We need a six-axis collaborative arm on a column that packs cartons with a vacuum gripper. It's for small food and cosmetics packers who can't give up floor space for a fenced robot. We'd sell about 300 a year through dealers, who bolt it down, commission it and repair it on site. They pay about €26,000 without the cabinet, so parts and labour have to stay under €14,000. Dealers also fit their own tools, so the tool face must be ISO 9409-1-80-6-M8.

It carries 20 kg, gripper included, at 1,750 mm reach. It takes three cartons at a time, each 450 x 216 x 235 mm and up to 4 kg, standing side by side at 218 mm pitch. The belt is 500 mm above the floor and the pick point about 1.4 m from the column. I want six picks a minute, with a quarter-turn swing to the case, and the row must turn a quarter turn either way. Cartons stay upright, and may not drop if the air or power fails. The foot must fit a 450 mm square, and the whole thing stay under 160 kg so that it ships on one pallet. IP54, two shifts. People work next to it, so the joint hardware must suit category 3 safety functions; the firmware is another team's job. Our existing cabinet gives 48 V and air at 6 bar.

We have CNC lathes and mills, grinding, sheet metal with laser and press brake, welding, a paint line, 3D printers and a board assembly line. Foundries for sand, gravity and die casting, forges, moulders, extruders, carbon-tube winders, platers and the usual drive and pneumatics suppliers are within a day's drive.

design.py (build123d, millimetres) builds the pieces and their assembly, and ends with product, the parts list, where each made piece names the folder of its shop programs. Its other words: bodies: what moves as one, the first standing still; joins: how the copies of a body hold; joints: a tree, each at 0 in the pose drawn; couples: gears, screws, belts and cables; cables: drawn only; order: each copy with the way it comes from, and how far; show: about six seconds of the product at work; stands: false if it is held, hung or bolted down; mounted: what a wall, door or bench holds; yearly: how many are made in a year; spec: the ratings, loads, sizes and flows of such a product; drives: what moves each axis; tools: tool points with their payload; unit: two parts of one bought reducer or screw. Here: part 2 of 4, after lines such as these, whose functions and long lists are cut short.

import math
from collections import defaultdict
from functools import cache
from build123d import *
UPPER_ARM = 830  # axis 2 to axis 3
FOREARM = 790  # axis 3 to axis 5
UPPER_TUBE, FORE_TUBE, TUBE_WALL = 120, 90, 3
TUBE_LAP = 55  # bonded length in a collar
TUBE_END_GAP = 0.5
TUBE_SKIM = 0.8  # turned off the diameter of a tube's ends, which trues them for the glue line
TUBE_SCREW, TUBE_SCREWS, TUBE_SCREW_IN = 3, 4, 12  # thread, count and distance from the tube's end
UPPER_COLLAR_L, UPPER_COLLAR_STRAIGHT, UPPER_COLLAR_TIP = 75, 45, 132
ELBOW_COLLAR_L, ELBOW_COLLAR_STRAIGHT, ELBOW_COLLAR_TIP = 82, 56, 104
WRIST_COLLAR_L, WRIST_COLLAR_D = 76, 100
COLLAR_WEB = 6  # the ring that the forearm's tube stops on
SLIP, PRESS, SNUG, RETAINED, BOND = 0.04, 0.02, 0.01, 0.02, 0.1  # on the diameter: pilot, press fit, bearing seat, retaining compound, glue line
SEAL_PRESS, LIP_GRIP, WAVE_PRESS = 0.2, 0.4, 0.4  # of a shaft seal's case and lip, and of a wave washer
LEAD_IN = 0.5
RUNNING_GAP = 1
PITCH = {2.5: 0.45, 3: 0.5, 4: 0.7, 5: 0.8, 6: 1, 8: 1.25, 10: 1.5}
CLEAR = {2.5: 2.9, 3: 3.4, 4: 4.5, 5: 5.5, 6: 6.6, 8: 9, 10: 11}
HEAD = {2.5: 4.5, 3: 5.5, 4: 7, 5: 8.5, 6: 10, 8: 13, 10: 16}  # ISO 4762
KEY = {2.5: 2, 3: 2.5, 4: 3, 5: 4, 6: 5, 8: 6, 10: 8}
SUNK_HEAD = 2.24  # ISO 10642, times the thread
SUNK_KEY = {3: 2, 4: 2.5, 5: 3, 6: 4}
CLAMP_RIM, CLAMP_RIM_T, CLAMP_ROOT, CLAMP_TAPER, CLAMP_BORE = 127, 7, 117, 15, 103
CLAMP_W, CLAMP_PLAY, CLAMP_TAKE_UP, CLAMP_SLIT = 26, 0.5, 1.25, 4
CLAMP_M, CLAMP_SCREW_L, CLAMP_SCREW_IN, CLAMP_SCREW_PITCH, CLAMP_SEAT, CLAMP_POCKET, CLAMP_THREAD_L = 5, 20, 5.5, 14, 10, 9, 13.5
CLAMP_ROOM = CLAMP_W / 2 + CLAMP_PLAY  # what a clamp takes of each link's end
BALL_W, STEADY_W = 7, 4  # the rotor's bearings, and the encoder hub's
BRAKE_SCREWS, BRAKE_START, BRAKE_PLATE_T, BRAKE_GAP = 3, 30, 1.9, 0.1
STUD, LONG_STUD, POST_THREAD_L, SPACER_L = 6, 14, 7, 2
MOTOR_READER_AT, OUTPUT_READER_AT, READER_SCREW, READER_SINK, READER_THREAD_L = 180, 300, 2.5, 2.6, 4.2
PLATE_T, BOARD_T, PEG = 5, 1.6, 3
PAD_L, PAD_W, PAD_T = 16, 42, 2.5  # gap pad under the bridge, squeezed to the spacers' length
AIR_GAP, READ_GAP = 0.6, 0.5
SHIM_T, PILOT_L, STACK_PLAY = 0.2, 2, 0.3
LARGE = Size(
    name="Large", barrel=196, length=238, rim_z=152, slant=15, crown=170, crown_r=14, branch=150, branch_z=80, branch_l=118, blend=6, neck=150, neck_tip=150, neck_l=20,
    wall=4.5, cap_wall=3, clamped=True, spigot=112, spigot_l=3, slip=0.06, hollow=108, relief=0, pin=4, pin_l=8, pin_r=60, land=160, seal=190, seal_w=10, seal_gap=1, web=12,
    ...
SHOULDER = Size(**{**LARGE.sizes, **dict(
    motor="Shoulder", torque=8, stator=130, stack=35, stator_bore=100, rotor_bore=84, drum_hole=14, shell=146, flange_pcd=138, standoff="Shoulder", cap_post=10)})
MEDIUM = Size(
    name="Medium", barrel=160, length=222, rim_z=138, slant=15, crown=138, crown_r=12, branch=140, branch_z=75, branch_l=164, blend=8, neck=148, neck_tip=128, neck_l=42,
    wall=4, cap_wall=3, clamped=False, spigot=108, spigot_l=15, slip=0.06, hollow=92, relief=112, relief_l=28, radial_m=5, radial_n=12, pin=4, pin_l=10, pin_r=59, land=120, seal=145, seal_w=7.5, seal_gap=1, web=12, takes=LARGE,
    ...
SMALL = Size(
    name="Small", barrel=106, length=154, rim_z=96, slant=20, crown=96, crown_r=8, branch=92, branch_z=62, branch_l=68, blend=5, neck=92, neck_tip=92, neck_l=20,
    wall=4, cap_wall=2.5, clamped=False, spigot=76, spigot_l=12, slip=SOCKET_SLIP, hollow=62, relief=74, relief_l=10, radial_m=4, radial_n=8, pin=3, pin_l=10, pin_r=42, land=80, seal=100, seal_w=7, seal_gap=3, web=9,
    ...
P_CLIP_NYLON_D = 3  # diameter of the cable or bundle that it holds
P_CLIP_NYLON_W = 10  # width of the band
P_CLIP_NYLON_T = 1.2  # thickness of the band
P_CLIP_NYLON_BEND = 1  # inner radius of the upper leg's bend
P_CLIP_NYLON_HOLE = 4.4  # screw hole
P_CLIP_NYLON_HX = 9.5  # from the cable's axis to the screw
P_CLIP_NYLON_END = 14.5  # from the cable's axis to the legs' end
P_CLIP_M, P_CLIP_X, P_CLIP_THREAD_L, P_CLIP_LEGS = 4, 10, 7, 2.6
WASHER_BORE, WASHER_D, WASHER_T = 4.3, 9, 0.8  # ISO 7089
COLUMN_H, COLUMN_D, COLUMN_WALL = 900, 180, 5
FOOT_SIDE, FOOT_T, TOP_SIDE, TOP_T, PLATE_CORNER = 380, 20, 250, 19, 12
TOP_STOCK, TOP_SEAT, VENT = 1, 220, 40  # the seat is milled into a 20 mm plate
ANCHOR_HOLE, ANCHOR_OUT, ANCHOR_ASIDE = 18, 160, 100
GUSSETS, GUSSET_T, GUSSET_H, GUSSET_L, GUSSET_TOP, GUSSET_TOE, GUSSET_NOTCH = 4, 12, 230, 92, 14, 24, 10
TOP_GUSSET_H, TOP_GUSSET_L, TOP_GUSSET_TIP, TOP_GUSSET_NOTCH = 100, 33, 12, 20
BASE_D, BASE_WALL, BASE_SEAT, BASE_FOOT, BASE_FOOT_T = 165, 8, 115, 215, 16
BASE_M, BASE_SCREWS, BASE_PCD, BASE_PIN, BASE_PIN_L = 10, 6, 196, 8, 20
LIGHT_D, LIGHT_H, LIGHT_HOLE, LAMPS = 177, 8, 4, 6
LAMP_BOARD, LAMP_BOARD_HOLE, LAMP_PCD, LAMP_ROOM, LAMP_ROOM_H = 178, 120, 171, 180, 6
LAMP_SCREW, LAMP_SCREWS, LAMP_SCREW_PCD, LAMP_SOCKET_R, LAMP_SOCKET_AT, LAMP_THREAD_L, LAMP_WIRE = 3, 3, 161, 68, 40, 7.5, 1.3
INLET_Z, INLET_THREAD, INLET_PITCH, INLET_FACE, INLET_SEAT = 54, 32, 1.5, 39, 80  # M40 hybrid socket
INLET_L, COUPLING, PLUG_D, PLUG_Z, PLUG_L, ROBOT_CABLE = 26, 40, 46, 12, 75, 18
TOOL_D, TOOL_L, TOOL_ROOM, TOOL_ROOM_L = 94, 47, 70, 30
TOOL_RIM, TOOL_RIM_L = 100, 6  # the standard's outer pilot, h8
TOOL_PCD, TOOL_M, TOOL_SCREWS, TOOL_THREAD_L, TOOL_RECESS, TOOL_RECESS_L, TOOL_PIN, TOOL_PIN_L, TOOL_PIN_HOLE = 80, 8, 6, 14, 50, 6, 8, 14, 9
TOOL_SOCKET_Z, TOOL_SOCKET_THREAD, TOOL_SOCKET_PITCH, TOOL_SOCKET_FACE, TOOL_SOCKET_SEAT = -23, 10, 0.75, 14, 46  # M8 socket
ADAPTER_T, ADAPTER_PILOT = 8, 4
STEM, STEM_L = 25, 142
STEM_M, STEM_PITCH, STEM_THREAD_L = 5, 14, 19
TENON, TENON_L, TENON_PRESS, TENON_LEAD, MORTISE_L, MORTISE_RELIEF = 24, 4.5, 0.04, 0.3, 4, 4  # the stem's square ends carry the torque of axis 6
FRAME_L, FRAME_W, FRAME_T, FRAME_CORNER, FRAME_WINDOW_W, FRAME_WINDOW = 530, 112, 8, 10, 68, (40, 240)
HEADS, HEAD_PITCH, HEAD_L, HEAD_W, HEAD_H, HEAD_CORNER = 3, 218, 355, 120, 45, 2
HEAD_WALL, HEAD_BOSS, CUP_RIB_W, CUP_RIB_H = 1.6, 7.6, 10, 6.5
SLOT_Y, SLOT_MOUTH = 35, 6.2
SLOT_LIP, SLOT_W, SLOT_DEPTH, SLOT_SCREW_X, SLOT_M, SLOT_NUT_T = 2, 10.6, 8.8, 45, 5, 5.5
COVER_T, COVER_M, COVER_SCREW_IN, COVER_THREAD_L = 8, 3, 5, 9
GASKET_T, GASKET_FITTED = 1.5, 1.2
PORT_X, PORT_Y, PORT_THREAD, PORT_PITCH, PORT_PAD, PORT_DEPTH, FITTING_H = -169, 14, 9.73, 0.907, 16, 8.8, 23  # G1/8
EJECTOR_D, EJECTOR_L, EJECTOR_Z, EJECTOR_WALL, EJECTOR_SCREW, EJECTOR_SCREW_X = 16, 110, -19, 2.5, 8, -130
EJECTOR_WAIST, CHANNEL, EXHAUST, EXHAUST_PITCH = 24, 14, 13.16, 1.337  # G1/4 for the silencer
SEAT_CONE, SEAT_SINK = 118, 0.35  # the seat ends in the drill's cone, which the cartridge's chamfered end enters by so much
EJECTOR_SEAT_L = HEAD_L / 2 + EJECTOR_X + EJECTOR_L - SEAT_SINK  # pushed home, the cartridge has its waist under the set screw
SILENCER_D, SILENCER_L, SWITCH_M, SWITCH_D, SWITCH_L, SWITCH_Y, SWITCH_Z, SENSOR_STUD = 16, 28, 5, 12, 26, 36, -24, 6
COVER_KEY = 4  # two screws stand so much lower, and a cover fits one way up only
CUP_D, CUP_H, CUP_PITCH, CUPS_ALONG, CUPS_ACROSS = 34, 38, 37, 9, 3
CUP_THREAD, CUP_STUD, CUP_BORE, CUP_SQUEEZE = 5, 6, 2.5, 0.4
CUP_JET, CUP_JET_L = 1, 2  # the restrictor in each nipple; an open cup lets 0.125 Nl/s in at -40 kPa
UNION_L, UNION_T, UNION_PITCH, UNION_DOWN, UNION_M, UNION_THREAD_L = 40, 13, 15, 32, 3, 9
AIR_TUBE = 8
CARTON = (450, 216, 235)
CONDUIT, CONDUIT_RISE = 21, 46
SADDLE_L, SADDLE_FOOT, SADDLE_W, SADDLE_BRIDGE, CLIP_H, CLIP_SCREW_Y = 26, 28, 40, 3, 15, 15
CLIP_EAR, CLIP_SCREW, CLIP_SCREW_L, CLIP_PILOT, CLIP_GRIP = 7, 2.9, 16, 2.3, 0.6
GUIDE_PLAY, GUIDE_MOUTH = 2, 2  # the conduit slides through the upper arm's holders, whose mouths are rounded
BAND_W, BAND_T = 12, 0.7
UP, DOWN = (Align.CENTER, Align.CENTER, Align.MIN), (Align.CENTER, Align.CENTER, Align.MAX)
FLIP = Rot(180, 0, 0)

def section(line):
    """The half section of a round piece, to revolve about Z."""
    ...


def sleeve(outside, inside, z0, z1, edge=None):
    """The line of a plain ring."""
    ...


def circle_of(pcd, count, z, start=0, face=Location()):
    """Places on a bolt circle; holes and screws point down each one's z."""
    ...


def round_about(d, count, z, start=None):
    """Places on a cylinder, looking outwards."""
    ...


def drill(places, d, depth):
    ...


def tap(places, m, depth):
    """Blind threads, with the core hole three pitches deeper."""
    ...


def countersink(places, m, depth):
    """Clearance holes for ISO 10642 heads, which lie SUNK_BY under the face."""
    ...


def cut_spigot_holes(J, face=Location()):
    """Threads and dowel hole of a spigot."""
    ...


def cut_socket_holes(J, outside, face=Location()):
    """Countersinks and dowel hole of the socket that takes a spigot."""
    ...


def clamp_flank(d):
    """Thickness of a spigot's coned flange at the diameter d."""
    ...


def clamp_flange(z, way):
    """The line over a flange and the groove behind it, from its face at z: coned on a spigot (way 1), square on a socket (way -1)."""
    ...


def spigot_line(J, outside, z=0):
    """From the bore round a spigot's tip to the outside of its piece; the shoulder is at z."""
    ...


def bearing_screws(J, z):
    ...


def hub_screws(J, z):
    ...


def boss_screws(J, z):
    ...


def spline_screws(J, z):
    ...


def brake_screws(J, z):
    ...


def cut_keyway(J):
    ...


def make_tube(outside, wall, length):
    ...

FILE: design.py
@cache
def make_p_clip_nylon_band():
    r, b = P_CLIP_NYLON_D / 2 + P_CLIP_NYLON_T / 2, P_CLIP_NYLON_BEND + P_CLIP_NYLON_T / 2  # to the middle of the band: the loop, the upper leg's bend
    zl, zu = r + P_CLIP_NYLON_T / 2, 1.5 * P_CLIP_NYLON_T + 0.2
    fall = math.asin((zl - zu - b) / (r + b))
    xb = (r + b) * math.cos(fall)
    deg = math.degrees(fall)
    with BuildPart() as band:
        with BuildLine(Plane.XZ) as path:
            Line((P_CLIP_NYLON_END, P_CLIP_NYLON_T / 2), (0, P_CLIP_NYLON_T / 2))
            CenterArc((0, zl), r, -90, -270 - deg)
            CenterArc((xb, zu + b), b, 180 - deg, 90 + deg)
            Line((xb, zu), (P_CLIP_NYLON_END, zu))
        with BuildSketch(Plane(origin=(P_CLIP_NYLON_END, 0, P_CLIP_NYLON_T / 2), x_dir=(0, 1, 0), z_dir=(-1, 0, 0))):
            Rectangle(P_CLIP_NYLON_W, P_CLIP_NYLON_T)
        sweep(path=path.line)
        with Locations((P_CLIP_NYLON_HX, 0)):
            Cylinder(P_CLIP_NYLON_HOLE / 2, 10, mode=Mode.SUBTRACT)
        fillet(band.edges().filter_by(Axis.Z).group_by(Axis.X)[-1], 0.4 * P_CLIP_NYLON_W)  # the legs' rounded ends
    return band.part


# ---------------------------------------------------------------- bought parts of a drive, all


@cache
def make_roller_outer_ring(J):
    track, half, mid = J.rollers + 0.5, J.roller * 0.707, J.bearing_w / 2
    with BuildPart() as ring:
        revolve(section([(track, 0), (J.bearing, 0, 0.8), (J.bearing, J.bearing_w, 0.8), (track, J.bearing_w), (track, mid + half), (track + 2 * half, mid), (track, mid - half)]), axis=Axis.Z)
        drill(bearing_screws(J, 0), CLEAR[J.bearing_m], J.bearing_w)
        drill(bearing_screws(J, 0), HEAD[J.bearing_m] + 1, J.bearing_m + 0.4)
    return ring.part


@cache
def make_roller_inner_ring(J):
    track, half, mid = J.rollers - 0.5, J.roller * 0.707, J.bearing_w / 2
    with BuildPart() as ring:
        revolve(section([(J.bearing_bore, 0, 0.8), (track, 0), (track, mid - half), (J.rollers, mid - half), (J.rollers + 2 * half, mid), (J.rollers, mid + half), (track, mid + half),
                         (track, J.bearing_w), (J.bearing_bore, J.bearing_w, 0.8)]), axis=Axis.Z)
        drill(hub_screws(J, 0), J.bearing_m, J.bearing_w)
    return ring.part


@cache
def make_circular_spline(J):
    with BuildPart() as ring:
        revolve(section(sleeve(J.spline, 1.002 * J.teeth, 0, J.spline_w, LEAD_IN)), axis=Axis.Z)
        drill(spline_screws(J, 0), CLEAR[J.spline_m], J.spline_w)
    return ring.part


def boss_length(J):
    return 1.5 * J.boss_m + 2


@cache
def make_flexspline(J):
    out, wall, end = 0.993 * J.teeth, 0.012 * J.teeth, J.cup_l + J.spline_w
    with BuildPart() as cup:
        revolve(section([(J.boss_bore, 0), (J.boss, 0, 0.3), (J.boss, 3), (out - wall, 3, 3 * wall), (out - wall, J.cup_l - wall), (out, J.cup_l), (out, end), (out - 3 * wall, end),
                         (out - 3 * wall, 3 + wall, 2.5 * wall), (J.boss, 3 + wall), (J.boss, boss_length(J)), (J.boss_bore, boss_length(J))]), axis=Axis.Z)
        drill(boss_screws(J, 0), J.boss_m, boss_length(J))
    return cup.part


@cache
def make_friction_shim(J):
    with BuildPart() as shim:
        add(make_ring(J.boss - 0.5, J.boss_bore, SHIM_T))
        drill(boss_screws(J, 0), CLEAR[J.boss_m], SHIM_T)
    return shim.part


@cache
def make_wave_generator(J):
    ball, circle = 0.07 * J.teeth, 0.82 * J.teeth
    with BuildPart() as cam:
        revolve(section(sleeve(0.95 * J.teeth, J.nose, 0, J.spline_w, 0.3)), axis=Axis.Z)
        revolve(section(sleeve(circle + 0.8 * ball, circle - 0.8 * ball, 0, J.spline_w / 2)), axis=Axis.Z, mode=Mode.SUBTRACT)
        with Locations(*circle_of(circle, 23, J.spline_w / 2 - 0.2 * ball)):
            Sphere(ball / 2)
        cut_keyway(J)
    return cam.part


def stator_slots(J):
    return circle_of((J.stator - 2 * J.stator_rim + J.stator_bore) / 2 + 1, J.slots, 0)


def slot_size(J):
    return (J.stator - J.stator_bore) / 2 - J.stator_rim - 2.5, 1.6 * J.stator_bore / J.slots


@cache
def make_stator(J):
    with BuildPart() as stack:
        revolve(section(sleeve(J.stator, J.stator_bore, 0, J.stack, 0.3)), axis=Axis.Z)
        with Locations(*stator_slots(J)):
            Box(*slot_size(J), J.stack, align=UP, mode=Mode.SUBTRACT)
    return stack.part


@cache
def make_windings(J):
    outside, inside = J.stator - 2 * J.stator_rim, J.stator_bore + 2.6
    with BuildPart() as coils:
        for foot, top in ((0, -J.coil_head), (J.stack, J.stack + J.coil_head)):
            revolve(section([(inside, foot), (outside, foot), (outside, top, 1.4), (inside, top, 1.4)]), axis=Axis.Z)
        with Locations(*stator_slots(J)):
            Box(*slot_size(J), J.stack, align=UP)
    return coils.part


@cache
def make_rotor(J):
    outside = J.stator_bore - 2 * AIR_GAP
    with BuildPart() as rotor:
        revolve(section(sleeve(outside, J.rotor_bore, -2, J.stack + 2, 0.3)), axis=Axis.Z)
        with Locations(*circle_of(outside, J.poles, -2)):
            Box((outside - J.rotor_bore) / 2, 0.5, J.stack + 4, align=UP, mode=Mode.SUBTRACT)  # between the magnets
    return rotor.part


@cache
def make_ring(outside, inside, height, edge=None):
    with BuildPart() as ring:
        revolve(section(sleeve(outside, inside, 0, height, edge)), axis=Axis.Z)
    return ring.part


def ball_row(bore, outside, width, play):
    shield, crest = bore + 0.32 * (outside - bore) + play, outside - 0.25 * (outside - bore) + play
    mid, foot, top = width / 2, 0.21 * width + play / 2, 0.14 * width + play / 2
    return [(shield, 0), (shield, mid - foot), (crest, mid - top), (crest, mid + top), (shield, mid + foot), (shield, width)]


@cache
def make_ball_outer_ring(bore, outside, width):
    with BuildPart() as ring:
        revolve(section(ball_row(bore, outside, width, 0.06) + [(outside, width, 0.3), (outside, 0, 0.3)]), axis=Axis.Z)
    return ring.part


@cache
def make_ball_inner_ring(bore, outside, width):
    with BuildPart() as ring:
        revolve(section(ball_row(bore, outside, width, 0) + [(bore, width, 0.3), (bore, 0, 0.3)]), axis=Axis.Z)
    return ring.part


@cache
def make_lip_seal(shaft, bore, width):
    """Rotary shaft seal, DIN 3760 type A; the open side, towards the grease, is +z."""
    shaft, room = shaft - LIP_GRIP, bore + SEAL_PRESS - shaft + LIP_GRIP
    case = [(0.93, 0), (1, 0.1), (1, 0.9), (0.93, 1), (0.76, 1), (0.72, 0.28)]
    lip = [(0.3, 0.28), (0.25, 0.42), (0.36, 0.8), (0.3, 0.95), (0.23, 0.95), (0, 0.76), (0, 0.68), (0.2, 0.28), (0.22, 0)]
    with BuildPart() as seal:
        revolve(section([(shaft + a * room, b * width) for a, b in case] + [(shaft + 2 * a * width, b * width) for a, b in lip]), axis=Axis.Z)
    return seal.part


def make_output_seal(J):
    return make_lip_seal(J.land, J.seal, J.seal_w)


def make_input_seal(J):
    return make_lip_seal(J.ball, J.ball_od, J.lip_w)


def make_tube_seal(J):
    return make_lip_seal(J.tube, J.tube_seal, J.tube_seal_w)


@cache
def make_wave_washer(J):
    rise, turns = (J.wave_h + WAVE_PRESS - J.wave_t) / 2, [math.radians(10 * k) for k in range(36)]
    rims = [Edge.make_spline([(d / 2 * math.cos(a), d / 2 * math.sin(a), rise + rise * math.cos(3 * a)) for a in turns], periodic=True) for d in (J.wave_id + 1, J.ball_od - 0.4)]
    with BuildPart() as washer:
        extrude(Face.make_surface_from_curves(*rims), amount=J.wave_t, dir=(0, 0, 1))
    return washer.part


@cache
def make_circlip(J):
    """DIN 471: it thins towards its two lugs, which have holes for the pliers."""
    inner, gap, lug = J.clip_groove / 2, 0.2 * J.nose, 2 * J.clip_hole
    with BuildPart() as clip:
        with BuildSketch():
            with Locations((-0.2 * J.clip_back, 0)):
                Circle(inner + 0.8 * J.clip_back)
            Rectangle(J.nose, gap + 2 * lug, align=(Align.MIN, Align.CENTER))
            Circle(inner + J.clip_lug, mode=Mode.INTERSECT)
            Circle(inner, mode=Mode.SUBTRACT)
            Rectangle(J.nose, gap, align=(Align.MIN, Align.CENTER), mode=Mode.SUBTRACT)
            with Locations((math.sqrt((inner + J.clip_lug - J.clip_hole) ** 2 - (gap + lug) ** 2 / 4), 0)), GridLocations(0, gap + lug, 1, 2):
                Circle(J.clip_hole / 2, mode=Mode.SUBTRACT)
        extrude(amount=J.clip_t)
    return clip.part


def brake_disc(J):
    """Front and back of the friction disc, as it floats in the open brake."""
    return BRAKE_PLATE_T + BRAKE_GAP, BRAKE_PLATE_T + BRAKE_GAP + J.brake_h / 6


@cache
def make_brake_body(J):
    """Counter plate, armature and coil yoke, held apart by three sleeves."""
    back, bore = brake_disc(J)[1], J.hub + 2
    armature = back + J.brake_h / 8
    with BuildPart() as body:
        revolve(section(sleeve(J.brake, J.ball + 6, 0, BRAKE_PLATE_T)), axis=Axis.Z)
        revolve(section(sleeve(J.brake - 1, bore, back + BRAKE_GAP, armature)), axis=Axis.Z)
        revolve(section(sleeve(J.brake, bore, armature + 0.3, J.brake_h, 0.4)), axis=Axis.Z)
        with Locations(*brake_screws(J, 0)):
            Cylinder(J.brake_m / 2 + 1.2, armature + 1, align=UP)
        drill(brake_screws(J, J.brake_h), CLEAR[J.brake_m], J.brake_h)
    return body.part


@cache
def make_brake_disc(J):
    front, back = brake_disc(J)
    with BuildSketch(Plane.XY.offset(front)) as square:
        Rectangle(J.hub_flats + 0.1, J.hub_flats + 0.1, rotation=45)
        Circle(J.hub / 2 + 0.5, mode=Mode.INTERSECT)
    with BuildPart() as disc:
        revolve(section(sleeve(J.disc, 0, front, back)), axis=Axis.Z)
        extrude(square.sketch, amount=back - front, mode=Mode.SUBTRACT)
    return disc.part


def reader_heights(J):
    """From each encoder ring's track up to the plate."""
    return J.plate_z - (J.ring_z + J.ring_t + READ_GAP), J.plate_z - (J.track_z + READ_GAP)


def reader_holes(J):
    return [Pos(0, side * J.reader_pitch / 2, 0) for side in (-1, 1)]


@cache
def make_reader(J, height):
    with BuildPart() as reader:
        Box(J.reader_l, J.reader_w, height, align=DOWN)
        fillet(reader.edges().filter_by(Axis.Z), 1)
        drill(reader_holes(J), READER_SCREW, READER_THREAD_L)
    return reader.part


def make_motor_reader(J):
    return make_reader(J, reader_heights(J)[0])


def make_output_reader(J):
    return make_reader(J, reader_heights(J)[1])


def make_motor_encoder_ring(J):
    return make_ring(J.motor_ring, J.ring_seat, J.ring_t, 0.3)


def make_output_encoder_ring(J):
    return make_ring(J.output_ring, J.steady, J.ring_t)


def make_spacer(J):
    return make_ring(2 * J.post_m, J.post_hole, SPACER_L)


@cache
def make_gap_pad():
    with BuildPart() as pad:
        Box(PAD_L, PAD_W, PAD_T, align=UP)
    return pad.part


@cache
def make_tube_bush(J):
    """Keeps the harness off the cable tube's edge."""
    bore = J.tube_bore - BOND
    with BuildPart() as bush:
        revolve(section([(bore - 1.2, -4), (bore, -4), (bore, 0), (J.tube, 0), (J.tube, 1), (bore - 1.2, 1, 0.7)]), axis=Axis.Z)
    return bush.part


@cache
def make_standoff(J, length, stud):
    with BuildPart() as post:
        with BuildSketch():
            RegularPolygon(J.post_flats / 2, 6, major_radius=False)
        extrude(amount=length)
        Cylinder(J.post_m / 2, stud, align=DOWN)
        drill([Pos(0, 0, length)], J.post_m, POST_THREAD_L)
    return post.part


# ---------------------------------------------------------------- standard fasteners


def cut_key(across, z, depth):
    with BuildSketch(Plane.XY.offset(z)) as key:
        RegularPolygon(across / 2, 6, major_radius=False)
    extrude(key.sketch, amount=-depth, mode=Mode.SUBTRACT)


@cache
def make_socket_screw(m, length):
    with BuildPart() as screw:
        revolve(section([(0, -length), (m, -length, 0.1 * m), (m, 0), (HEAD[m], 0), (HEAD[m], m, 0.1 * m), (0, m)]), axis=Axis.Z)
        cut_key(KEY[m], m, 0.55 * m)
    return screw.part


@cache
def make_sunk_screw(m, length):
    head = SUNK_HEAD * m
    with BuildPart() as screw:
        revolve(section([(0, -length), (m, -length, 0.1 * m), (m, (m - head) / 2), (head, 0), (0, 0)]), axis=Axis.Z)
        cut_key(SUNK_KEY[m], 0, 0.44 * m)
    return screw.part


@cache
def make_set_screw(m, length):
    with BuildPart() as screw:
        revolve(section([(0, -length), (m, -length, 0.15 * m), (m, 0, 0.08 * m), (0, 0)]), axis=Axis.Z)
        cut_key(m / 2, 0, m / 2)
    return screw.part


@cache
def make_tapping_screw(d, length):
    with BuildPart() as screw:
        revolve(section([(0, -length), (0.2 * d, -length), (d, 0.8 * d - length), (d, 0), (1.9 * d, 0), (1.9 * d, 0.83 * d, 0.33 * d), (0, 0.83 * d)]), axis=Axis.Z)
        with Locations(*[Pos(0, 0, 0.83 * d) * Rot(0, 0, turn) for turn in (0, 90)]):
            Box(d, 0.25 * d, 0.45 * d, align=DOWN, mode=Mode.SUBTRACT)
    return screw.part


@cache
def make_dowel(d, length):
    with BuildPart() as pin:
        revolve(section([(0, 0), (d, 0, 0.1 * d), (d, length, 0.1 * d), (0, length)]), axis=Axis.Z)
    return pin.part


@cache
def make_washer():
    with BuildPart() as washer:
        revolve(section(sleeve(WASHER_D, WASHER_BORE, 0, WASHER_T)), axis=Axis.Z)
    return washer.part


# ---------------------------------------------------------------- arm tubes and collars

UPPER_SPAN = UPPER_ARM - 2 * LARGE.branch_l  # between the shoulders of its collars
FORE_SPAN = FOREARM - MEDIUM.branch_z - MEDIUM.neck_l - SMALL.branch_l
UPPER_SEAT, ELBOW_SEAT, WRIST_SEAT = (length - TUBE_LAP for length in (UPPER_COLLAR_L, ELBOW_COLLAR_L, WRIST_COLLAR_L))
UPPER_TUBE_L = UPPER_SPAN - 2 * (UPPER_SEAT + TUBE_END_GAP)
FORE_TUBE_L = FORE_SPAN - ELBOW_SEAT - WRIST_SEAT - 2 * TUBE_END_GAP


def tube_screws(d, z):
    return round_about(d, TUBE_SCREWS, z)


def collar_screws(d, seat, way=1):
    return tube_screws(d, way * (seat + TUBE_END_GAP + TUBE_SCREW_IN))


def upper_collar_line():
    J, bore = LARGE, UPPER_TUBE - TUBE_SKIM + BOND
    return [*spigot_line(J, J.branch), (J.branch, UPPER_COLLAR_STRAIGHT), (UPPER_COLLAR_TIP, UPPER_COLLAR_L), (bore, UPPER_COLLAR_L, 1), (bore, UPPER_SEAT), (J.hollow, UPPER_SEAT, LEAD_IN)]


@cache
def make_upper_collar():
    with BuildPart() as collar:
        revolve(section(upper_collar_line()), axis=Axis.Z)
        cut_spigot_holes(LARGE)
        countersink(collar_screws(LARGE.branch, UPPER_SEAT), TUBE_SCREW, (LARGE.branch - UPPER_TUBE) / 2 + 1)
    return collar.part


def elbow_collar_line():
    J, bore, web = MEDIUM, FORE_TUBE - TUBE_SKIM + BOND, FORE_TUBE - 2 * TUBE_WALL
    return [(J.spigot, 0, LEAD_IN), (J.neck_tip, 0, LEAD_IN), (J.neck_tip, -ELBOW_COLLAR_STRAIGHT), (ELBOW_COLLAR_TIP, -ELBOW_COLLAR_L), (bore, -ELBOW_COLLAR_L, 1),
            (bore, -ELBOW_SEAT), (web, -ELBOW_SEAT, LEAD_IN), (web, COLLAR_WEB - ELBOW_SEAT, LEAD_IN), (J.spigot, COLLAR_WEB - ELBOW_SEAT)]


@cache
def make_elbow_collar():
    with BuildPart() as collar:
        revolve(section(elbow_collar_line()), axis=Axis.Z)
        cut_socket_holes(MEDIUM, MEDIUM.neck_tip)
        countersink(collar_screws(MEDIUM.neck_tip, ELBOW_SEAT, -1), TUBE_SCREW, (MEDIUM.neck_tip - FORE_TUBE) / 2 + 1)
    return collar.part


def wrist_collar_line():
    J, bore, web = SMALL, FORE_TUBE - TUBE_SKIM + BOND, FORE_TUBE - 2 * TUBE_WALL
    return [*spigot_line(J, J.branch)[:-1], (J.branch, 0), (WRIST_COLLAR_D, WRIST_SEAT),
            (WRIST_COLLAR_D, WRIST_COLLAR_L, 2), (bore, WRIST_COLLAR_L, 1), (bore, WRIST_SEAT), (web, WRIST_SEAT), (web, WRIST_SEAT - COLLAR_WEB),
            (J.hollow, WRIST_SEAT - COLLAR_WEB - (web - J.hollow) / 2)]


@cache
def make_wrist_collar():
    with BuildPart() as collar:
        revolve(section(wrist_collar_line()), axis=Axis.Z)
        cut_spigot_holes(SMALL)
        countersink(collar_screws(WRIST_COLLAR_D, WRIST_SEAT), TUBE_SCREW, (WRIST_COLLAR_D - FORE_TUBE) / 2 + 1)
    return collar.part


def arm_tube_screws(d, length):
    return tube_screws(d, TUBE_SCREW_IN) + tube_screws(d, length - TUBE_SCREW_IN)


def arm_tube_line(d, length):
    end, bore = d - TUBE_SKIM, d - 2 * TUBE_WALL
    return [(bore, 0), (end, 0, LEAD_IN), (end, TUBE_LAP), (d, TUBE_LAP), (d, length - TUBE_LAP), (end, length - TUBE_LAP), (end, length, LEAD_IN), (bore, length)]


@cache
def make_arm_tube(d, length):
    with BuildPart() as tube:
        revolve(section(arm_tube_line(d, length)), axis=Axis.Z)
        drill(arm_tube_screws(d, length), TUBE_SCREW, TUBE_WALL + 1)
    return tube.part


def clamp_line(outside):
    """Flush with the links; the base's clamp has a skirt that hides the output hub's neck."""
    half, lip, floor = CLAMP_W / 2, CLAMP_ROOT + 2 * CLAMP_TAKE_UP, CLAMP_RIM + 2 * CLAMP_TAKE_UP
    top, skirt = LARGE.neck_l - RUNNING_GAP, LARGE.neck + 2 * RUNNING_GAP
    rim = [(outside, top, 1), (skirt, top, LEAD_IN), (skirt, half)] if outside > skirt else [(outside, half, LEAD_IN)]
    return [(lip, -half, LEAD_IN), (outside, -half, LEAD_IN), *rim, (lip, half, LEAD_IN),
            (lip, clamp_flank(lip)), (floor, clamp_flank(floor)), (floor, -CLAMP_RIM_T), (lip, -CLAMP_RIM_T)]


def clamp_screws(outside, y):
    """The two screws whose heads lie in this half."""
    return [Pos(outside / 2 - CLAMP_SCREW_IN, y, side * CLAMP_SCREW_PITCH / 2) * Rot(-90, 0, 0) for side in (-1, 1)]


def clamp_threads(outside):
    """For the screws of the other half."""
    return [Rot(0, 0, 180) * at for at in clamp_screws(outside, -CLAMP_SLIT / 2)]


@cache
def make_clamp_half(outside):
    seats = clamp_screws(outside, CLAMP_SEAT)
    with BuildPart() as half:
        revolve(section(clamp_line(outside)), axis=Axis.Z)
        split(bisect_by=Plane.ZX.offset(CLAMP_SLIT / 2))
        drill(seats, CLEAR[CLAMP_M], CLAMP_SEAT)
        with BuildSketch(*[Plane(at) for at in seats]):  # the heads' pockets are open to the outside
            SlotCenterPoint((CLAMP_SCREW_IN, 0), (0, 0), CLAMP_POCKET)
        extrude(amount=outside / 2, mode=Mode.SUBTRACT)
        tap(clamp_threads(outside), CLAMP_M, CLAMP_THREAD_L)
    return half.part


# ---------------------------------------------------------------- column and base

COLUMN_TUBE_L = COLUMN_H - FOOT_T - TOP_T


def make_column_tube():
    return make_tube(COLUMN_D, COLUMN_WALL, COLUMN_TUBE_L)


def anchor_holes(z):
    return [at * Pos(0, side * ANCHOR_ASIDE, 0) for at in circle_of(2 * ANCHOR_OUT, GUSSETS, z) for side in (-1, 1)]


@cache
def make_foot_plate():
    with BuildPart() as plate:
        with BuildSketch():
            RectangleRounded(FOOT_SIDE, FOOT_SIDE, PLATE_CORNER)
            Circle(VENT / 2, mode=Mode.SUBTRACT)
        extrude(amount=FOOT_T)
        drill(anchor_holes(FOOT_T), ANCHOR_HOLE, FOOT_T)
    return plate.part


def base_screws(z):
    return circle_of(BASE_PCD, BASE_SCREWS, z, 180 / BASE_SCREWS)


def base_pins(z):
    return circle_of(BASE_PCD, 2, z)


@cache
def make_top_plate():
    with BuildPart() as plate:
        with BuildSketch():
            RectangleRounded(TOP_SIDE, TOP_SIDE, PLATE_CORNER)
        extrude(amount=TOP_T + TOP_STOCK)
        with Locations((0, 0, TOP_T)):
            Box(TOP_SIDE, TOP_SEAT, TOP_STOCK, align=UP, mode=Mode.SUBTRACT)
        drill(base_screws(TOP_T), BASE_M, TOP_T)
        drill(base_pins(TOP_T), BASE_PIN - PRESS, TOP_T)
    return plate.part


@cache
def make_gusset(length, height, toe, tip, notch):
    with BuildPart() as gusset:
        with BuildSketch():
            Polygon((notch, 0), (length, 0), (length, toe), (tip, height), (0, height), (0, notch), align=None)
        extrude(amount=GUSSET_T)
    return gusset.part


def make_foot_gusset():
    return make_gusset(GUSSET_L, GUSSET_H, GUSSET_TOE, GUSSET_TOP, GUSSET_NOTCH)


def make_top_gusset():
    return make_gusset(TOP_GUSSET_L, TOP_GUSSET_H, GUSSET_TOE, TOP_GUSSET_TIP, TOP_GUSSET_NOTCH)


def base_line():
    J, bore = LARGE, BASE_D - 2 * BASE_WALL
    floor, neck_end = BASE_SEAT - J.spigot_l - 1, BASE_SEAT - CLAMP_ROOM - CLAMP_RIM_T
    return [(LAMP_ROOM, 0, LEAD_IN), (BASE_FOOT, 0, 1), (BASE_FOOT, BASE_FOOT_T, 1), (BASE_D, BASE_FOOT_T), (BASE_D, BASE_SEAT - CLAMP_ROOM, LEAD_IN), *clamp_flange(BASE_SEAT, -1)[::-1],
            (J.spigot, BASE_SEAT, LEAD_IN), (J.spigot, floor), (CLAMP_BORE, floor), (CLAMP_BORE, neck_end), (bore, neck_end - (bore - CLAMP_BORE) / 4), (bore, LAMP_ROOM_H), (LAMP_ROOM, LAMP_ROOM_H)]


def lamp_screws(z):
    return circle_of(LAMP_SCREW_PCD, LAMP_SCREWS, z, 90, FLIP)


def lamps(z):
    return circle_of(LAMP_PCD, LAMPS, z)


INLET = round_about(2 * INLET_SEAT, 1, INLET_Z, 0)[0]


@cache
def make_base():
    with BuildPart() as base:
        revolve(section(base_line()), axis=Axis.Z)
        drill(base_screws(BASE_FOOT_T), CLEAR[BASE_M], BASE_FOOT_T)
        drill(base_pins(BASE_FOOT_T), BASE_PIN + SLIP, BASE_FOOT_T)
        drill(lamps(BASE_FOOT_T), LIGHT_HOLE, BASE_FOOT_T)
        tap(lamp_screws(LAMP_ROOM_H), LAMP_SCREW, LAMP_THREAD_L)
        cut_socket_holes(LARGE, BASE_D, Pos(0, 0, BASE_SEAT))
        drill([INLET * FLIP], INLET_FACE, BASE_WALL)
        drill([INLET], INLET_THREAD, 2 * BASE_WALL)
    return base.part


def make_light_ring():
    return make_ring(LIGHT_D, BASE_D + 0.6, LIGHT_H)


@cache
def make_lamp_board():
    with BuildPart() as board:
        Cylinder(LAMP_BOARD / 2, BOARD_T, align=UP)
        Hole(LAMP_BOARD_HOLE / 2)
        drill(lamp_screws(0), LAMP_SCREW + 0.2, BOARD_T)
    return board.part


@cache
def make_inlet():
    """M40 hybrid panel socket, screwed into the wall by its M32 thread."""
    room, collar = INLET_THREAD - 6, INLET_FACE - 1
    with BuildPart() as socket:
        revolve(section([(0, -4), (room, -4), (room, -8), (INLET_THREAD, -8, 0.8), (INLET_THREAD, 0), (collar, 0), (collar, 6), (COUPLING, 6, 0.5), (COUPLING, INLET_L, 0.5), (0, INLET_L)]), axis=Axis.Z)
    return socket.part


@cache
def make_inlet_plug():
    """M40 hybrid cable plug; its coupling nut is at z = 0."""
    floor, gland = INLET_L - PLUG_Z, ROBOT_CABLE + 14
    with BuildPart() as plug:
        revolve(section([(0, floor), (COUPLING, floor), (COUPLING, 0), (PLUG_D, 0, 0.8), (PLUG_D, 24, 0.8), (COUPLING, 24), (COUPLING, PLUG_L - 18), (gland, PLUG_L - 18), (gland, PLUG_L, 3), (0, PLUG_L)]), axis=Axis.Z)
    return plug.part

# ---------------------------------------------------------------- tool flange and gripper


def tool_flange_line():
    """ISO 9409-1-80-6-M8: rim 100 h8, recess 50 H7, dowel hole 8 H7."""
    J = SMALL
    return [(0, -TOOL_ROOM_L), (TOOL_ROOM, -TOOL_ROOM_L), (TOOL_ROOM, -J.spigot_l - 1, LEAD_IN), (J.spigot, -J.spigot_l - 1), (J.spigot, 0, LEAD_IN), (TOOL_D, 0, LEAD_IN),
            (TOOL_D, TOOL_RIM_L - TOOL_L), (TOOL_RIM - PRESS, TOOL_RIM_L - TOOL_L, LEAD_IN), (TOOL_RIM - PRESS, -TOOL_L, LEAD_IN),
            (TOOL_RECESS, -TOOL_L, LEAD_IN), (TOOL_RECESS, TOOL_RECESS_L - TOOL_L), (0, TOOL_RECESS_L - TOOL_L)]


def tool_screws(z):
    return circle_of(TOOL_PCD, TOOL_SCREWS, z, 180 / TOOL_SCREWS, FLIP)


def tool_pin(z):
    return circle_of(TOOL_PCD, 1, z, 0, FLIP)


TOOL_SOCKET = round_about(2 * TOOL_SOCKET_SEAT, 1, TOOL_SOCKET_Z, 0)[0]
P_CLIP = Pos(P_CLIP_X, 0, -TOOL_ROOM_L) * Rot(0, 0, -90)


def p_clip_screw(z):
    return [P_CLIP * Pos(P_CLIP_NYLON_HX, 0, z)]


@cache
def make_tool_flange():
    with BuildPart() as flange:
        revolve(section(tool_flange_line()), axis=Axis.Z)
        cut_socket_holes(SMALL, TOOL_D)
        tap(tool_screws(-TOOL_L), TOOL_M, TOOL_THREAD_L)
        drill(tool_pin(-TOOL_L), TOOL_PIN + SNUG, TOOL_PIN_HOLE)
        drill([TOOL_SOCKET * FLIP], TOOL_SOCKET_FACE, 2)
        drill([TOOL_SOCKET], TOOL_SOCKET_THREAD, (TOOL_D - TOOL_ROOM) / 2 + 1)
        tap(p_clip_screw(0), P_CLIP_M, P_CLIP_THREAD_L)
    return flange.part


@cache
def make_tool_socket():
    with BuildPart() as socket:
        revolve(section([(0, -8), (TOOL_SOCKET_THREAD, -8, 0.5), (TOOL_SOCKET_THREAD, 0), (13, 0), (13, 3, 0.5), (10, 3), (10, 8, 0.4), (8, 8), (8, 4), (0, 4)]), axis=Axis.Z)
    return socket.part


TOOL_PLUG, TOOL_PLUG_OUTLET = TOOL_SOCKET * Pos(0, 0, 8), Pos(18, 0, 13) * Rot(0, 90, 0)


@cache
def make_tool_plug():
    """Angled M8 plug; its coupling screw is at z = 0"""
    with BuildPart() as plug:
        revolve(section([(0, -3.5), (8, -3.5, 0.4), (8, 0), (10, 0, 0.4), (10, 19, 1), (0, 19)]), axis=Axis.Z)
        with Locations(TOOL_PLUG_OUTLET):
            Cylinder(4.5, TOOL_PLUG_OUTLET.position.X, align=DOWN)
    return plug.part


def stem_screws(z, face=Location()):
    return [Pos(0, 0, z) * at * face for at in GridLocations(STEM_PITCH, STEM_PITCH, 2, 2).local_locations]


def mortise_corners(face):
    return [face * at for at in GridLocations(TENON, TENON, 2, 2).local_locations]


def cut_mortise(face):
    """The stem's end is screwed against its floor; the corners are drilled out."""
    with Locations(face):
        Box(TENON, TENON, MORTISE_L, align=DOWN, mode=Mode.SUBTRACT)
    drill(mortise_corners(face), MORTISE_RELIEF, MORTISE_L)


ADAPTER_MORTISE, FRAME_MORTISE = Pos(0, 0, -ADAPTER_T) * FLIP, Pos(0, 0, FRAME_T)


def adapter_line():
    return [(0, -ADAPTER_T), (TOOL_D, -ADAPTER_T, LEAD_IN), (TOOL_D, 0, LEAD_IN), (TOOL_RECESS - SLIP, 0), (TOOL_RECESS - SLIP, ADAPTER_PILOT, LEAD_IN), (0, ADAPTER_PILOT)]


@cache
def make_adapter():
    with BuildPart() as adapter:
        revolve(section(adapter_line()), axis=Axis.Z)
        drill(tool_screws(-ADAPTER_T), CLEAR[TOOL_M], ADAPTER_T)
        drill(tool_pin(-ADAPTER_T), TOOL_PIN - PRESS, ADAPTER_T)
        countersink(stem_screws(ADAPTER_PILOT), STEM_M, ADAPTER_T + ADAPTER_PILOT)
        cut_mortise(ADAPTER_MORTISE)
    return adapter.part


def union_screws(y):
    return [Pos(0, y, -UNION_DOWN + side * UNION_PITCH / 2) * Rot(-90, 0, 0) for side in (-1, 1)]


def stem_sides(y):
    """The manifolds' screws, on opposite faces of the stem, where they leave the flange screws free."""
    return [Rot(0, 0, turn) * at for turn in (180, 0) for at in union_screws(y)]


STEM_ENDS = [Pos(0, 0, MORTISE_L), Pos(0, 0, -STEM_L - MORTISE_L) * FLIP]


@cache
def make_stem():
    with BuildPart() as stem:
        with Locations((0, 0, -STEM_L / 2)):
            Box(TENON + TENON_PRESS, TENON + TENON_PRESS, STEM_L + 2 * MORTISE_L)
            chamfer(stem.edges().filter_by(Plane.XY), TENON_LEAD)
            Box(STEM, STEM, STEM_L + 2 * (MORTISE_L - TENON_L))
        tap([end * at for end in STEM_ENDS for at in stem_screws(0)], STEM_M, STEM_THREAD_L)
        tap(stem_sides(STEM / 2), UNION_M, UNION_THREAD_L)
    return stem.part


def heads():
    return GridLocations(0, HEAD_PITCH, 1, HEADS).local_locations


def slot_screws(z):
    return [Pos(0, 0, z) * at for at in GridLocations(2 * SLOT_SCREW_X, 2 * SLOT_Y, 2, 2).local_locations]


def frame_outline():
    with BuildSketch() as outline:
        RectangleRounded(FRAME_W, FRAME_L, FRAME_CORNER)
        with GridLocations(0, sum(FRAME_WINDOW), 1, 2):
            RectangleRounded(FRAME_WINDOW_W, FRAME_WINDOW[1] - FRAME_WINDOW[0], FRAME_CORNER, mode=Mode.SUBTRACT)
    return outline.sketch


@cache
def make_cross_frame():
    with BuildPart() as frame:
        extrude(frame_outline(), amount=FRAME_T)
        drill([head * at for head in heads() for at in slot_screws(FRAME_T)], CLEAR[SLOT_M], FRAME_T)
        countersink(stem_screws(0, FLIP), STEM_M, FRAME_T)
        cut_mortise(FRAME_MORTISE)
    return frame.part


def cover_holes():
    """Across and up, from the middle of a head's top."""
    across, top, bottom = HEAD_W / 2 - COVER_SCREW_IN, -COVER_SCREW_IN, COVER_SCREW_IN - HEAD_H
    return [Pos(k * across, z) for k in (-1, 0, 1) for z in (bottom, top - abs(k) * COVER_KEY)]


EJECTOR_AT, SWITCH_AT = Pos(-PORT_Y, EJECTOR_Z), Pos(SWITCH_Y, SWITCH_Z)
HANG = (Align.CENTER, Align.MAX)


def head_outline():
    with BuildSketch() as outline:
        RectangleRounded(HEAD_W, HEAD_H, HEAD_CORNER, align=HANG)
    return outline.sketch


@cache
def head_chamber():
    """The vacuum chamber; two webs keep roof and floor apart against the vacuum"""
    with BuildSketch() as chamber:
        with Locations((0, -HEAD_WALL)):
            Rectangle(HEAD_W - 2 * HEAD_WALL, HEAD_H - 2 * HEAD_WALL, align=HANG)
        with GridLocations(2 * PORT_Y, 0, 2, 1):
            Rectangle(HEAD_WALL, HEAD_H, align=HANG, mode=Mode.SUBTRACT)
        with Locations((0, CUP_RIB_H - HEAD_H)), GridLocations(CUP_PITCH, 0, CUPS_ACROSS, 1):
            Rectangle(CUP_RIB_W, CUP_RIB_H, align=HANG, mode=Mode.SUBTRACT)
        with Locations(*cover_holes()):
            Rectangle(CUP_RIB_W, HEAD_BOSS, mode=Mode.SUBTRACT)
        with GridLocations(2 * SLOT_Y, 0, 2, 1):
            Rectangle(SLOT_W + 2 * HEAD_WALL, SLOT_DEPTH + HEAD_WALL, align=HANG, mode=Mode.SUBTRACT)
        Rectangle(2 * PORT_Y + PORT_PAD, PORT_DEPTH, align=HANG, mode=Mode.SUBTRACT)
        with Locations((-PORT_Y, 0)):
            Rectangle(PORT_PAD, -EJECTOR_Z, align=HANG, mode=Mode.SUBTRACT)
        with Locations(EJECTOR_AT):
            Circle(EJECTOR_D / 2 + EJECTOR_WALL, mode=Mode.SUBTRACT)
        fillet(chamber.vertices(), 1)
    return chamber.sketch


@cache
def head_section():
    with BuildSketch() as profile:
        add(head_outline())
        add(head_chamber(), mode=Mode.SUBTRACT)
        with Locations(EJECTOR_AT):
            Circle(CHANNEL / 2, mode=Mode.SUBTRACT)
        with GridLocations(2 * SLOT_Y, 0, 2, 1):
            Rectangle(SLOT_MOUTH, SLOT_DEPTH, align=HANG, mode=Mode.SUBTRACT)
            with Locations((0, -SLOT_LIP)):
                Rectangle(SLOT_W, SLOT_DEPTH - SLOT_LIP, align=HANG, mode=Mode.SUBTRACT)
    return profile.sketch


def head_end(x):
    """A section of a head, looking along +x."""
    return Plane.YZ.offset(x).location


def cover_screws(x):
    return [head_end(x) * at * (FLIP if x < 0 else Location()) for at in cover_holes()]


def cups():
    return [Pos(0, 0, -HEAD_H) * at for at in GridLocations(CUP_PITCH, CUP_PITCH, CUPS_ALONG, CUPS_ACROSS).local_locations]


def ports(z=0):
    """Air for the ejector, and air to blow off."""
    return [Pos(PORT_X, side * PORT_Y, z) for side in (-1, 1)]


EJECTOR_SCREW_AT = Pos(EJECTOR_SCREW_X, -PORT_Y, 0)
EJECTOR_SEAT = head_end(-HEAD_L / 2) * EJECTOR_AT * FLIP
CUP_HOLE_L = COVER_SCREW_IN + HEAD_BOSS / 2  # the middle row passes the covers' screw boss
WEB_BREAK = HEAD_H - 5  # so deep the drills cut through the webs, and make the three chambers one


@cache
def make_head_body():
    with BuildPart() as body:
        extrude(Plane.YZ * head_section(), amount=HEAD_L / 2, both=True)
        drill([at * FLIP for at in cups()], CUP_THREAD, CUP_HOLE_L + 1)
        drill([EJECTOR_SEAT], EJECTOR_D, EJECTOR_SEAT_L)
        with Locations(EJECTOR_SEAT * Pos(0, 0, -EJECTOR_SEAT_L)):
            Cone(EJECTOR_D / 4, EJECTOR_D / 2, EJECTOR_D / 4 / math.tan(math.radians(SEAT_CONE / 2)), align=DOWN, mode=Mode.SUBTRACT)
        drill(ports()[1:], round(PORT_THREAD - PORT_PITCH, 1), WEB_BREAK)
        drill(ports(), PORT_THREAD, -EJECTOR_Z - EJECTOR_D / 4)
        drill([EJECTOR_SCREW_AT], EJECTOR_SCREW, -EJECTOR_Z)
        drill([EJECTOR_SCREW_AT], round(EJECTOR_SCREW - PITCH[EJECTOR_SCREW], 1), WEB_BREAK)  # on into the chamber: the ejector draws here
        tap(cover_screws(-HEAD_L / 2) + cover_screws(HEAD_L / 2), COVER_M, COVER_THREAD_L)
    return body.part


@cache
def make_head_cover(exhaust):
    """Countersunk on the side that faces away from the head."""
    with BuildPart() as cover:
        extrude(head_outline(), amount=COVER_T)
        countersink([Pos(0, 0, COVER_T) * at for at in cover_holes()], COVER_M, COVER_T)
        if exhaust:
            drill([Pos(0, 0, COVER_T) * EJECTOR_AT], EXHAUST, COVER_T)
            drill([Pos(0, 0, COVER_T) * SWITCH_AT], SWITCH_M, COVER_T)
    return cover.part


@cache
def make_head_gasket():
    """Its holes stand in pairs, so that it fits either way round."""
    with BuildPart() as gasket:
        extrude(head_outline(), amount=GASKET_T)
        drill([Pos(0, 0, GASKET_T) * at for at in cover_holes()], CLEAR[COVER_M], GASKET_T)
        drill([Pos(side * PORT_Y, EJECTOR_Z, GASKET_T) for side in (-1, 1)], EJECTOR_D, GASKET_T)
        drill([Pos(side * SWITCH_Y, SWITCH_Z, GASKET_T) for side in (-1, 1)], SWITCH_M, GASKET_T)
    return gasket.part


@cache
def make_ejector():
    """Multi-stage cartridge: air enters at z = 0, the waist draws from the chamber, the far end exhausts."""
    land, waist = EJECTOR_D - 0.2, EJECTOR_D - 4
    with BuildPart() as cartridge:
        revolve(section([(2, 0), (land, 0, LEAD_IN), (land, EJECTOR_WAIST - 4.5), (waist, EJECTOR_WAIST - 4.5), (waist, EJECTOR_WAIST + 4.5), (land, EJECTOR_WAIST + 4.5),
                         (land, EJECTOR_L, LEAD_IN), (11, EJECTOR_L), (5, EJECTOR_WAIST - 6), (2, EJECTOR_WAIST - 6)]), axis=Axis.Z)
        drill(round_about(waist, 2, EJECTOR_WAIST), 5, waist / 2)
    return cartridge.part


@cache
def make_push_in_fitting():
    """G1/8 on an 8 mm tube."""
    with BuildPart() as fitting:
        revolve(section([(5.5, -6), (PORT_THREAD, -6, 0.6), (PORT_THREAD, 0), (13.8, 0), (13.8, FITTING_H - 4), (11, FITTING_H - 4), (11, FITTING_H - 1.5), (13.5, FITTING_H - 1.5),
                         (13.5, FITTING_H), (AIR_TUBE + 0.2, FITTING_H), (AIR_TUBE + 0.2, 6), (5.5, 6)]), axis=Axis.Z)
        with BuildSketch():
            RegularPolygon(7, 6, major_radius=False)
            Circle(5, mode=Mode.SUBTRACT)
        extrude(amount=5)
    return fitting.part


@cache
def make_silencer():
    """Through-flow silencer, G1/4"""
    with BuildPart() as silencer:
        revolve(section([(9, -SENSOR_STUD), (EXHAUST, -SENSOR_STUD, 0.8), (EXHAUST, 0), (SILENCER_D, 0), (SILENCER_D, SILENCER_L, 1), (9, SILENCER_L)]), axis=Axis.Z)
    return silencer.part


@cache
def make_vacuum_switch():
    """Its lead leaves at the far end"""
    with BuildPart() as switch:
        revolve(section([(0, 2), (2, 2), (2, -SENSOR_STUD), (SWITCH_M, -SENSOR_STUD, 0.4), (SWITCH_M, 0), (SWITCH_D, 0), (SWITCH_D, SWITCH_L, 1.5), (0, SWITCH_L)]), axis=Axis.Z)
    return switch.part


@cache
def make_cup():
    """Bellows cup of two and a half folds, on its nipple."""
    folds = [(0.45, 0.24), (0.9, 0.38), (0.9, 0.44), (0.64, 0.54), (1, 0.66), (1, 0.72), (0.68, 0.83), (1, 0.97), (1, 1)]
    outside = [(a * CUP_D, -b * CUP_H) for a, b in folds]
    with BuildPart() as cup:
        revolve(section([(CUP_BORE, CUP_STUD), (CUP_THREAD, CUP_STUD), (CUP_THREAD, 0), (outside[0][0], 0), *outside, *[(d - 4, z) for d, z in outside[::-1]], (CUP_BORE, outside[0][1]),
                         (CUP_BORE, 0), (CUP_JET, 0), (CUP_JET, CUP_JET_L), (CUP_BORE, CUP_JET_L)]), axis=Axis.Z)
    return cup.part


@cache
def make_slot_nut():
    with BuildPart() as nut:
        Box(16, SLOT_W - 0.6, SLOT_NUT_T, align=DOWN)
        Hole(SLOT_M / 2)
    return nut.part


def union_outlets():
    return [Pos(-UNION_L / 2, 0, k * UNION_PITCH) * Rot(0, -90, 0) for k in (1, 0, -1)]


UNION_INLET = Pos(UNION_L / 2, 0, 0) * Rot(0, 90, 0)


@cache
def make_union():
    """Push-in manifold, one tube in and three out."""
    with BuildPart() as union:
        with Locations(*union_outlets(), UNION_INLET):
            Cylinder(UNION_T / 2, UNION_L / 2, align=DOWN)
        Box(UNION_L / 3, UNION_T, 2 * UNION_PITCH + UNION_T)
        drill([*union_outlets(), UNION_INLET], AIR_TUBE + 0.2, UNION_L / 3)
        drill([Pos(0, 0, UNION_DOWN) * at for at in union_screws(UNION_T / 2)], CLEAR[UNION_M], UNION_T)
    return union.part


@cache
def make_carton():
    with BuildPart() as carton:
        Box(*CARTON, align=DOWN)
    return carton.part


# ---------------------------------------------------------------- conduit holders; x runs along the tube, whose axis is the origin


def clip_screws(z):
    return [Pos(0, side * CLIP_SCREW_Y, z) for side in (-1, 1)]


def cut_guide(z):
    """The wide bore of a holder that the conduit slides through."""
    bore = (CONDUIT + GUIDE_PLAY) / 2
    with BuildSketch(Plane.XY.offset(z)) as profile:
        Rectangle(SADDLE_L, bore + GUIDE_MOUTH, align=(Align.CENTER, Align.MIN))
        with Locations((0, bore)):
            RectangleRounded(SADDLE_L, bore, GUIDE_MOUTH, align=(Align.CENTER, Align.MIN), mode=Mode.SUBTRACT)
    revolve(profile.sketch, axis=Axis((0, 0, z), (1, 0, 0)), mode=Mode.SUBTRACT)


@cache
def make_saddle(tube, guide=False):
    radius, top = tube / 2, tube / 2 + CONDUIT_RISE
    side = [(SADDLE_FOOT / 2, 0), (SADDLE_FOOT / 2, radius + 10), (SADDLE_W / 2, top - CONDUIT), (SADDLE_W / 2, top)]
    with BuildPart() as saddle:
        with BuildSketch(Plane.YZ):
            Polygon(*side, *[(-y, z) for y, z in side[::-1]], align=None)
            Circle(radius, mode=Mode.SUBTRACT)
            with Locations((0, top)):
                Circle(CONDUIT / 2, mode=Mode.SUBTRACT)
            with Locations((0, radius + 18)):
                SlotOverall(SADDLE_FOOT - 8, 14, mode=Mode.SUBTRACT)
        extrude(amount=SADDLE_L / 2, both=True)
        with BuildSketch(Plane.YZ):  # the band's tunnel
            Circle(radius + SADDLE_BRIDGE + 3)
            Circle(radius + SADDLE_BRIDGE, mode=Mode.SUBTRACT)
        extrude(amount=BAND_W / 2 + 0.5, both=True, mode=Mode.SUBTRACT)
        drill(clip_screws(top), CLIP_PILOT, CLIP_SCREW_L - CLIP_EAR + 2)
        if guide:
            cut_guide(top)
    return saddle.part


@cache
def make_conduit_clip(guide=False):
    with BuildPart() as clip:
        with BuildSketch(Plane.YZ):
            Rectangle(SADDLE_W, CLIP_H, align=(Align.CENTER, Align.MIN))
            fillet(vertices().group_by(Axis.Y)[-1], 5)
            with Locations((0, -CLIP_GRIP)):  # shallower than the conduit, which it squeezes
                Circle(CONDUIT / 2, mode=Mode.SUBTRACT)
        extrude(amount=SADDLE_L / 2, both=True)
        drill(clip_screws(CLIP_H), CLEAR[3], CLIP_H)
        drill(clip_screws(CLIP_H), 6.4, CLIP_H - CLIP_EAR)
        if guide:
            cut_guide(0)
    return clip.part


@cache
def make_band(tube):
    """Worm-drive band, drawn round the tube and over the saddle's shoe."""
    radius, shoe = tube / 2, tube / 2 + SADDLE_BRIDGE
    corner = math.asin(SADDLE_FOOT / 2 / shoe)
    tangent = corner + math.acos(radius / shoe)
    with BuildPart() as band:
        with BuildSketch(Plane.YZ):
            for out, mode in ((BAND_T, Mode.ADD), (0, Mode.SUBTRACT)):
                (a, b), (c, d) = [(r * math.sin(angle), r * math.cos(angle)) for r, angle in ((shoe + out, corner), (radius + out, tangent))]
                with BuildLine() as loop:
                    ThreePointArc((-a, b), (0, shoe + out), (a, b))
                    Line((a, b), (c, d))
                    ThreePointArc((c, d), (0, -radius - out), (-c, d))
                    Line((-c, d), (-a, b))
                make_face(loop.edges(), mode=mode)
        extrude(amount=BAND_W / 2, both=True)
        with Locations((0, radius + BAND_T / 2, 0)):  # the worm and its housing
            Box(BAND_W + 2, 9, 18, align=(Align.CENTER, Align.MIN, Align.CENTER))
            with Locations((0, 5, 0)):
                Cylinder(3.5, 16, align=UP)
    return band.part


# ---------------------------------------------------------------- list of pieces

SILVER, BLACK, GREY, BLUE = "#b8bcc0 paint", "#202226 paint", "#9fa39f paint", "#24408c paint"
PIECES = {}


def made(name, material, finish, **facts):
    PIECES[name] = {"folder": name.lower().replace(" ", "_"), "material": material, "finish": finish, **facts}


def bought(name, what, grams, material="steel", finish="steel", **facts):
    PIECES[name] = {"bought": what, "grams": grams, "material": material, "finish": finish, **facts}


def threads(places, d, length, male=False, pitch=None):
    """Threads that run down each place's z."""
    return [{"male": male, "d": d, "pitch": pitch or PITCH[d], "from": list(at.position), "to": list((at * Pos(0, 0, -length)).position)} for at in places]


# Size, ratio, the gear's permissible mean torque and the joint's peak torque in N m, and grams of circular spline, flexspline and wave generator.
# A joint's rating is the lesser of its gear's mean torque and motor x ratio x efficiency.
GEARS = {"Shoulder": (LARGE, 45, 160, 819, 1140, (1150, 460, 690)), "Elbow": (LARGE, 45, 120, 806, 1000, (1150, 460, 690)),
         "Forearm": (MEDIUM, 32, 100, 281, 430, (445, 178, 267)), "Wrist": (SMALL, 20, 120, 64, 113, (130, 56, 84))}
EFFICIENCY = {100: 0.7, 120: 0.7, 160: 0.65}
for gear, (J, size, ratio, _, _, grams) in GEARS.items():
    what = f"strain wave gear, high-torque cup set, size {size}, {ratio}:1, hollow cam, tapped boss"
    bought(f"{gear} circular spline", what, grams[0])
    bought(f"{gear} flexspline", what, grams[1], threads=threads(boss_screws(J, 0), J.boss_m, boss_length(J)))
    bought(f"{gear} wave generator", what, grams[2])

for J, rollers, seal in ((LARGE, (1479, 1121), 100), (MEDIUM, (600, 400), 42), (SMALL, (371, 249), 22)):
    made(f"{J.name} housing", "aluminium A356", SILVER)  # A356-T6, heat-treated by the foundry
    made(f"{J.name} cap", "ABS", "#24262a plastic")
    made(f"{J.name} cap gasket", "foam", "black rubber")  # closed-cell EPDM, adhesive on the housing's side
    for piece in ("output hub", "bearing carrier") if J.carrier else ("output hub",):
        made(f"{J.name} {piece}", "aluminium 7075-T6", "aluminium")
    made(f"{J.name} gear housing", "aluminium 6061-T6", "aluminium")
    what = f"crossed roller bearing {J.bearing_bore} x {J.bearing} x {J.bearing_w}, with mounting holes, sealed"
    bought(f"{J.name} roller outer ring", what, rollers[0])
    bought(f"{J.name} roller inner ring", what, rollers[1], threads=threads(hub_screws(J, 0), J.bearing_m, J.bearing_w))
    bought(f"{J.name} output seal", f"rotary shaft seal {J.land} x {J.seal} x {J.seal_w}, NBR", seal, "rubber NBR", "black rubber")
    bought(f"{J.name} friction shim", f"diamond-coated friction shim for a {J.boss} mm flexspline boss, coefficient 0.5", round(J.boss ** 2 / 1200, 1))

# The two large motors reach their joints' top speed, 3200 rpm, at less torque by field weakening
for J, rating, motor in ((SHOULDER, "22 peak, wound for 2400 rpm, 36 A", (900, 560, 570)), (LARGE, "12 peak, wound for 2400 rpm, 19 A", (549, 370, 367)),
                         (MEDIUM, "6.7 peak, wound for 3500 rpm, 16 A", (291, 170, 191)), (SMALL, "2.4 peak, wound for 4200 rpm, 7 A", (122, 70, 90))):
    for piece in ("motor housing", "stator ring", "rear flange"):
        made(f"{J.motor} {piece}", "aluminium 6061-T6", "aluminium")
    for piece in ("cable tube", "rotor shaft"):
        made(f"{J.motor} {piece}", "alloy steel 42CrMo4", "steel")
    what = f"frameless motor {J.stator} x {J.stack}, 48 V, {J.torque} N m, {rating}"
    bought(f"{J.motor} stator", what, motor[0])
    bought(f"{J.motor} windings", what, motor[1], "copper", "copper")
    bought(f"{J.motor} rotor", what, motor[2])


def standoff(name, J, length, stud):
    bought(name, f"aluminium hexagon standoff M{J.post_m} x {length}, {J.post_flats} across flats, male and female, stud {stud}", round(0.0023 * J.post_flats ** 2 * length, 1), "aluminium", "aluminium",
           threads=threads([Location()], J.post_m, stud, True) + threads([Pos(0, 0, length)], J.post_m, POST_THREAD_L))


for J, torque, watts, brake, ball, steady, rings, small in ((LARGE, 8, 20, (900, 60), (22, 10), (5, 3), (58, 33), (9, 2.9, 7)), (SMALL, 1.2, 8, (150, 10), (12, 6), (2.3, 1.3), (13, 8), (3, 0.7, 1))):
    made(f"{J.rear} encoder plate", "aluminium 5052-H32", "aluminium")
    made(f"{J.rear} drive board", "FR4", "green plastic")
    made(f"{J.rear} brake hub", "aluminium 7075-T6", "aluminium")
    made(f"{J.rear} encoder hub", "aluminium 6061-T6", "aluminium")
    what = f"spring-applied holding brake {J.brake} x {J.brake_h}, {torque} N m, 24 V {watts} W, disc for a square hub of {J.hub_flats}"
    bought(f"{J.rear} brake", what, brake[0], finish="blackened steel")
    bought(f"{J.rear} brake disc", what, brake[1])
    for piece, sizes, grams in (("ball", f"{J.ball} x {J.ball_od} x {BALL_W}", ball), ("steady", f"{J.steady} x {J.steady_od} x {STEADY_W}", steady)):
        bought(f"{J.rear} {piece} outer ring", f"thin ball bearing {sizes}, shielded", grams[0])
        bought(f"{J.rear} {piece} inner ring", f"thin ball bearing {sizes}, shielded", grams[1])
    for side, ring, grams, turns in (("motor", J.motor_ring, rings[0], ", with a Wiegand turn counter"), ("output", J.output_ring, rings[1], "")):
        what = f"magnetic encoder ring and reader {ring}, absolute 20 bit{turns}, 3.3 V"
        bought(f"{J.rear} {side} encoder ring", what, grams, finish="blackened steel")
        bought(f"{J.rear} {side} encoder reader", what, 4, "PBT-GF30", "black plastic", threads=threads(reader_holes(J), READER_SCREW, READER_THREAD_L))
    bought(f"{J.rear} input seal", f"rotary shaft seal {J.ball} x {J.ball_od} x {J.lip_w}, FKM", small[0], "rubber FKM", "brown rubber")
    bought(f"{J.rear} tube seal", f"sealing ring G {J.tube} x {J.tube_seal} x {J.tube_seal_w}, NBR", round(small[0] / 4, 1), "rubber NBR", "black rubber")
    bought(f"{J.rear} wave washer", f"wave spring washer for a {J.ball_od} mm bearing", small[1], "spring steel", "blackened steel", flexible=True)
    bought(f"{J.rear} circlip", f"external circlip DIN 471 {J.nose} x {J.clip_t}", small[2], "spring steel", "blackened steel", flexible=True)
    bought(f"{J.rear} key", f"parallel key DIN 6885 A {J.key} x {J.key} x {J.key_l}", round(0.007 * J.key ** 2 * J.key_l, 1))
    bought(f"{J.rear} tube bush", f"nylon cable bush for a {J.tube} mm tube's end", 0.3, "PA6", "black plastic")
    bought(f"{J.rear} spacer", f"aluminium round spacer M{J.post_m} x {SPACER_L}, plain", 0.2, "aluminium", "aluminium")
    standoff(f"{J.rear} plate standoff", J, J.plate_post, STUD)
    standoff(f"{J.rear} cap standoff", J, J.cap_post, LONG_STUD)
standoff("Shoulder cap standoff", SHOULDER, SHOULDER.cap_post, LONG_STUD)
bought("Gap pad", f"soft thermal gap pad {PAD_L} x {PAD_W} x {PAD_T}, 6 W/mK, insulating, adhesive on one side", 5, "silicone", "grey rubber")
bought("Gap filler", "two-part silicone thermal gap filler, 3.5 W/mK, cured in place", 11, "silicone", "grey rubber")
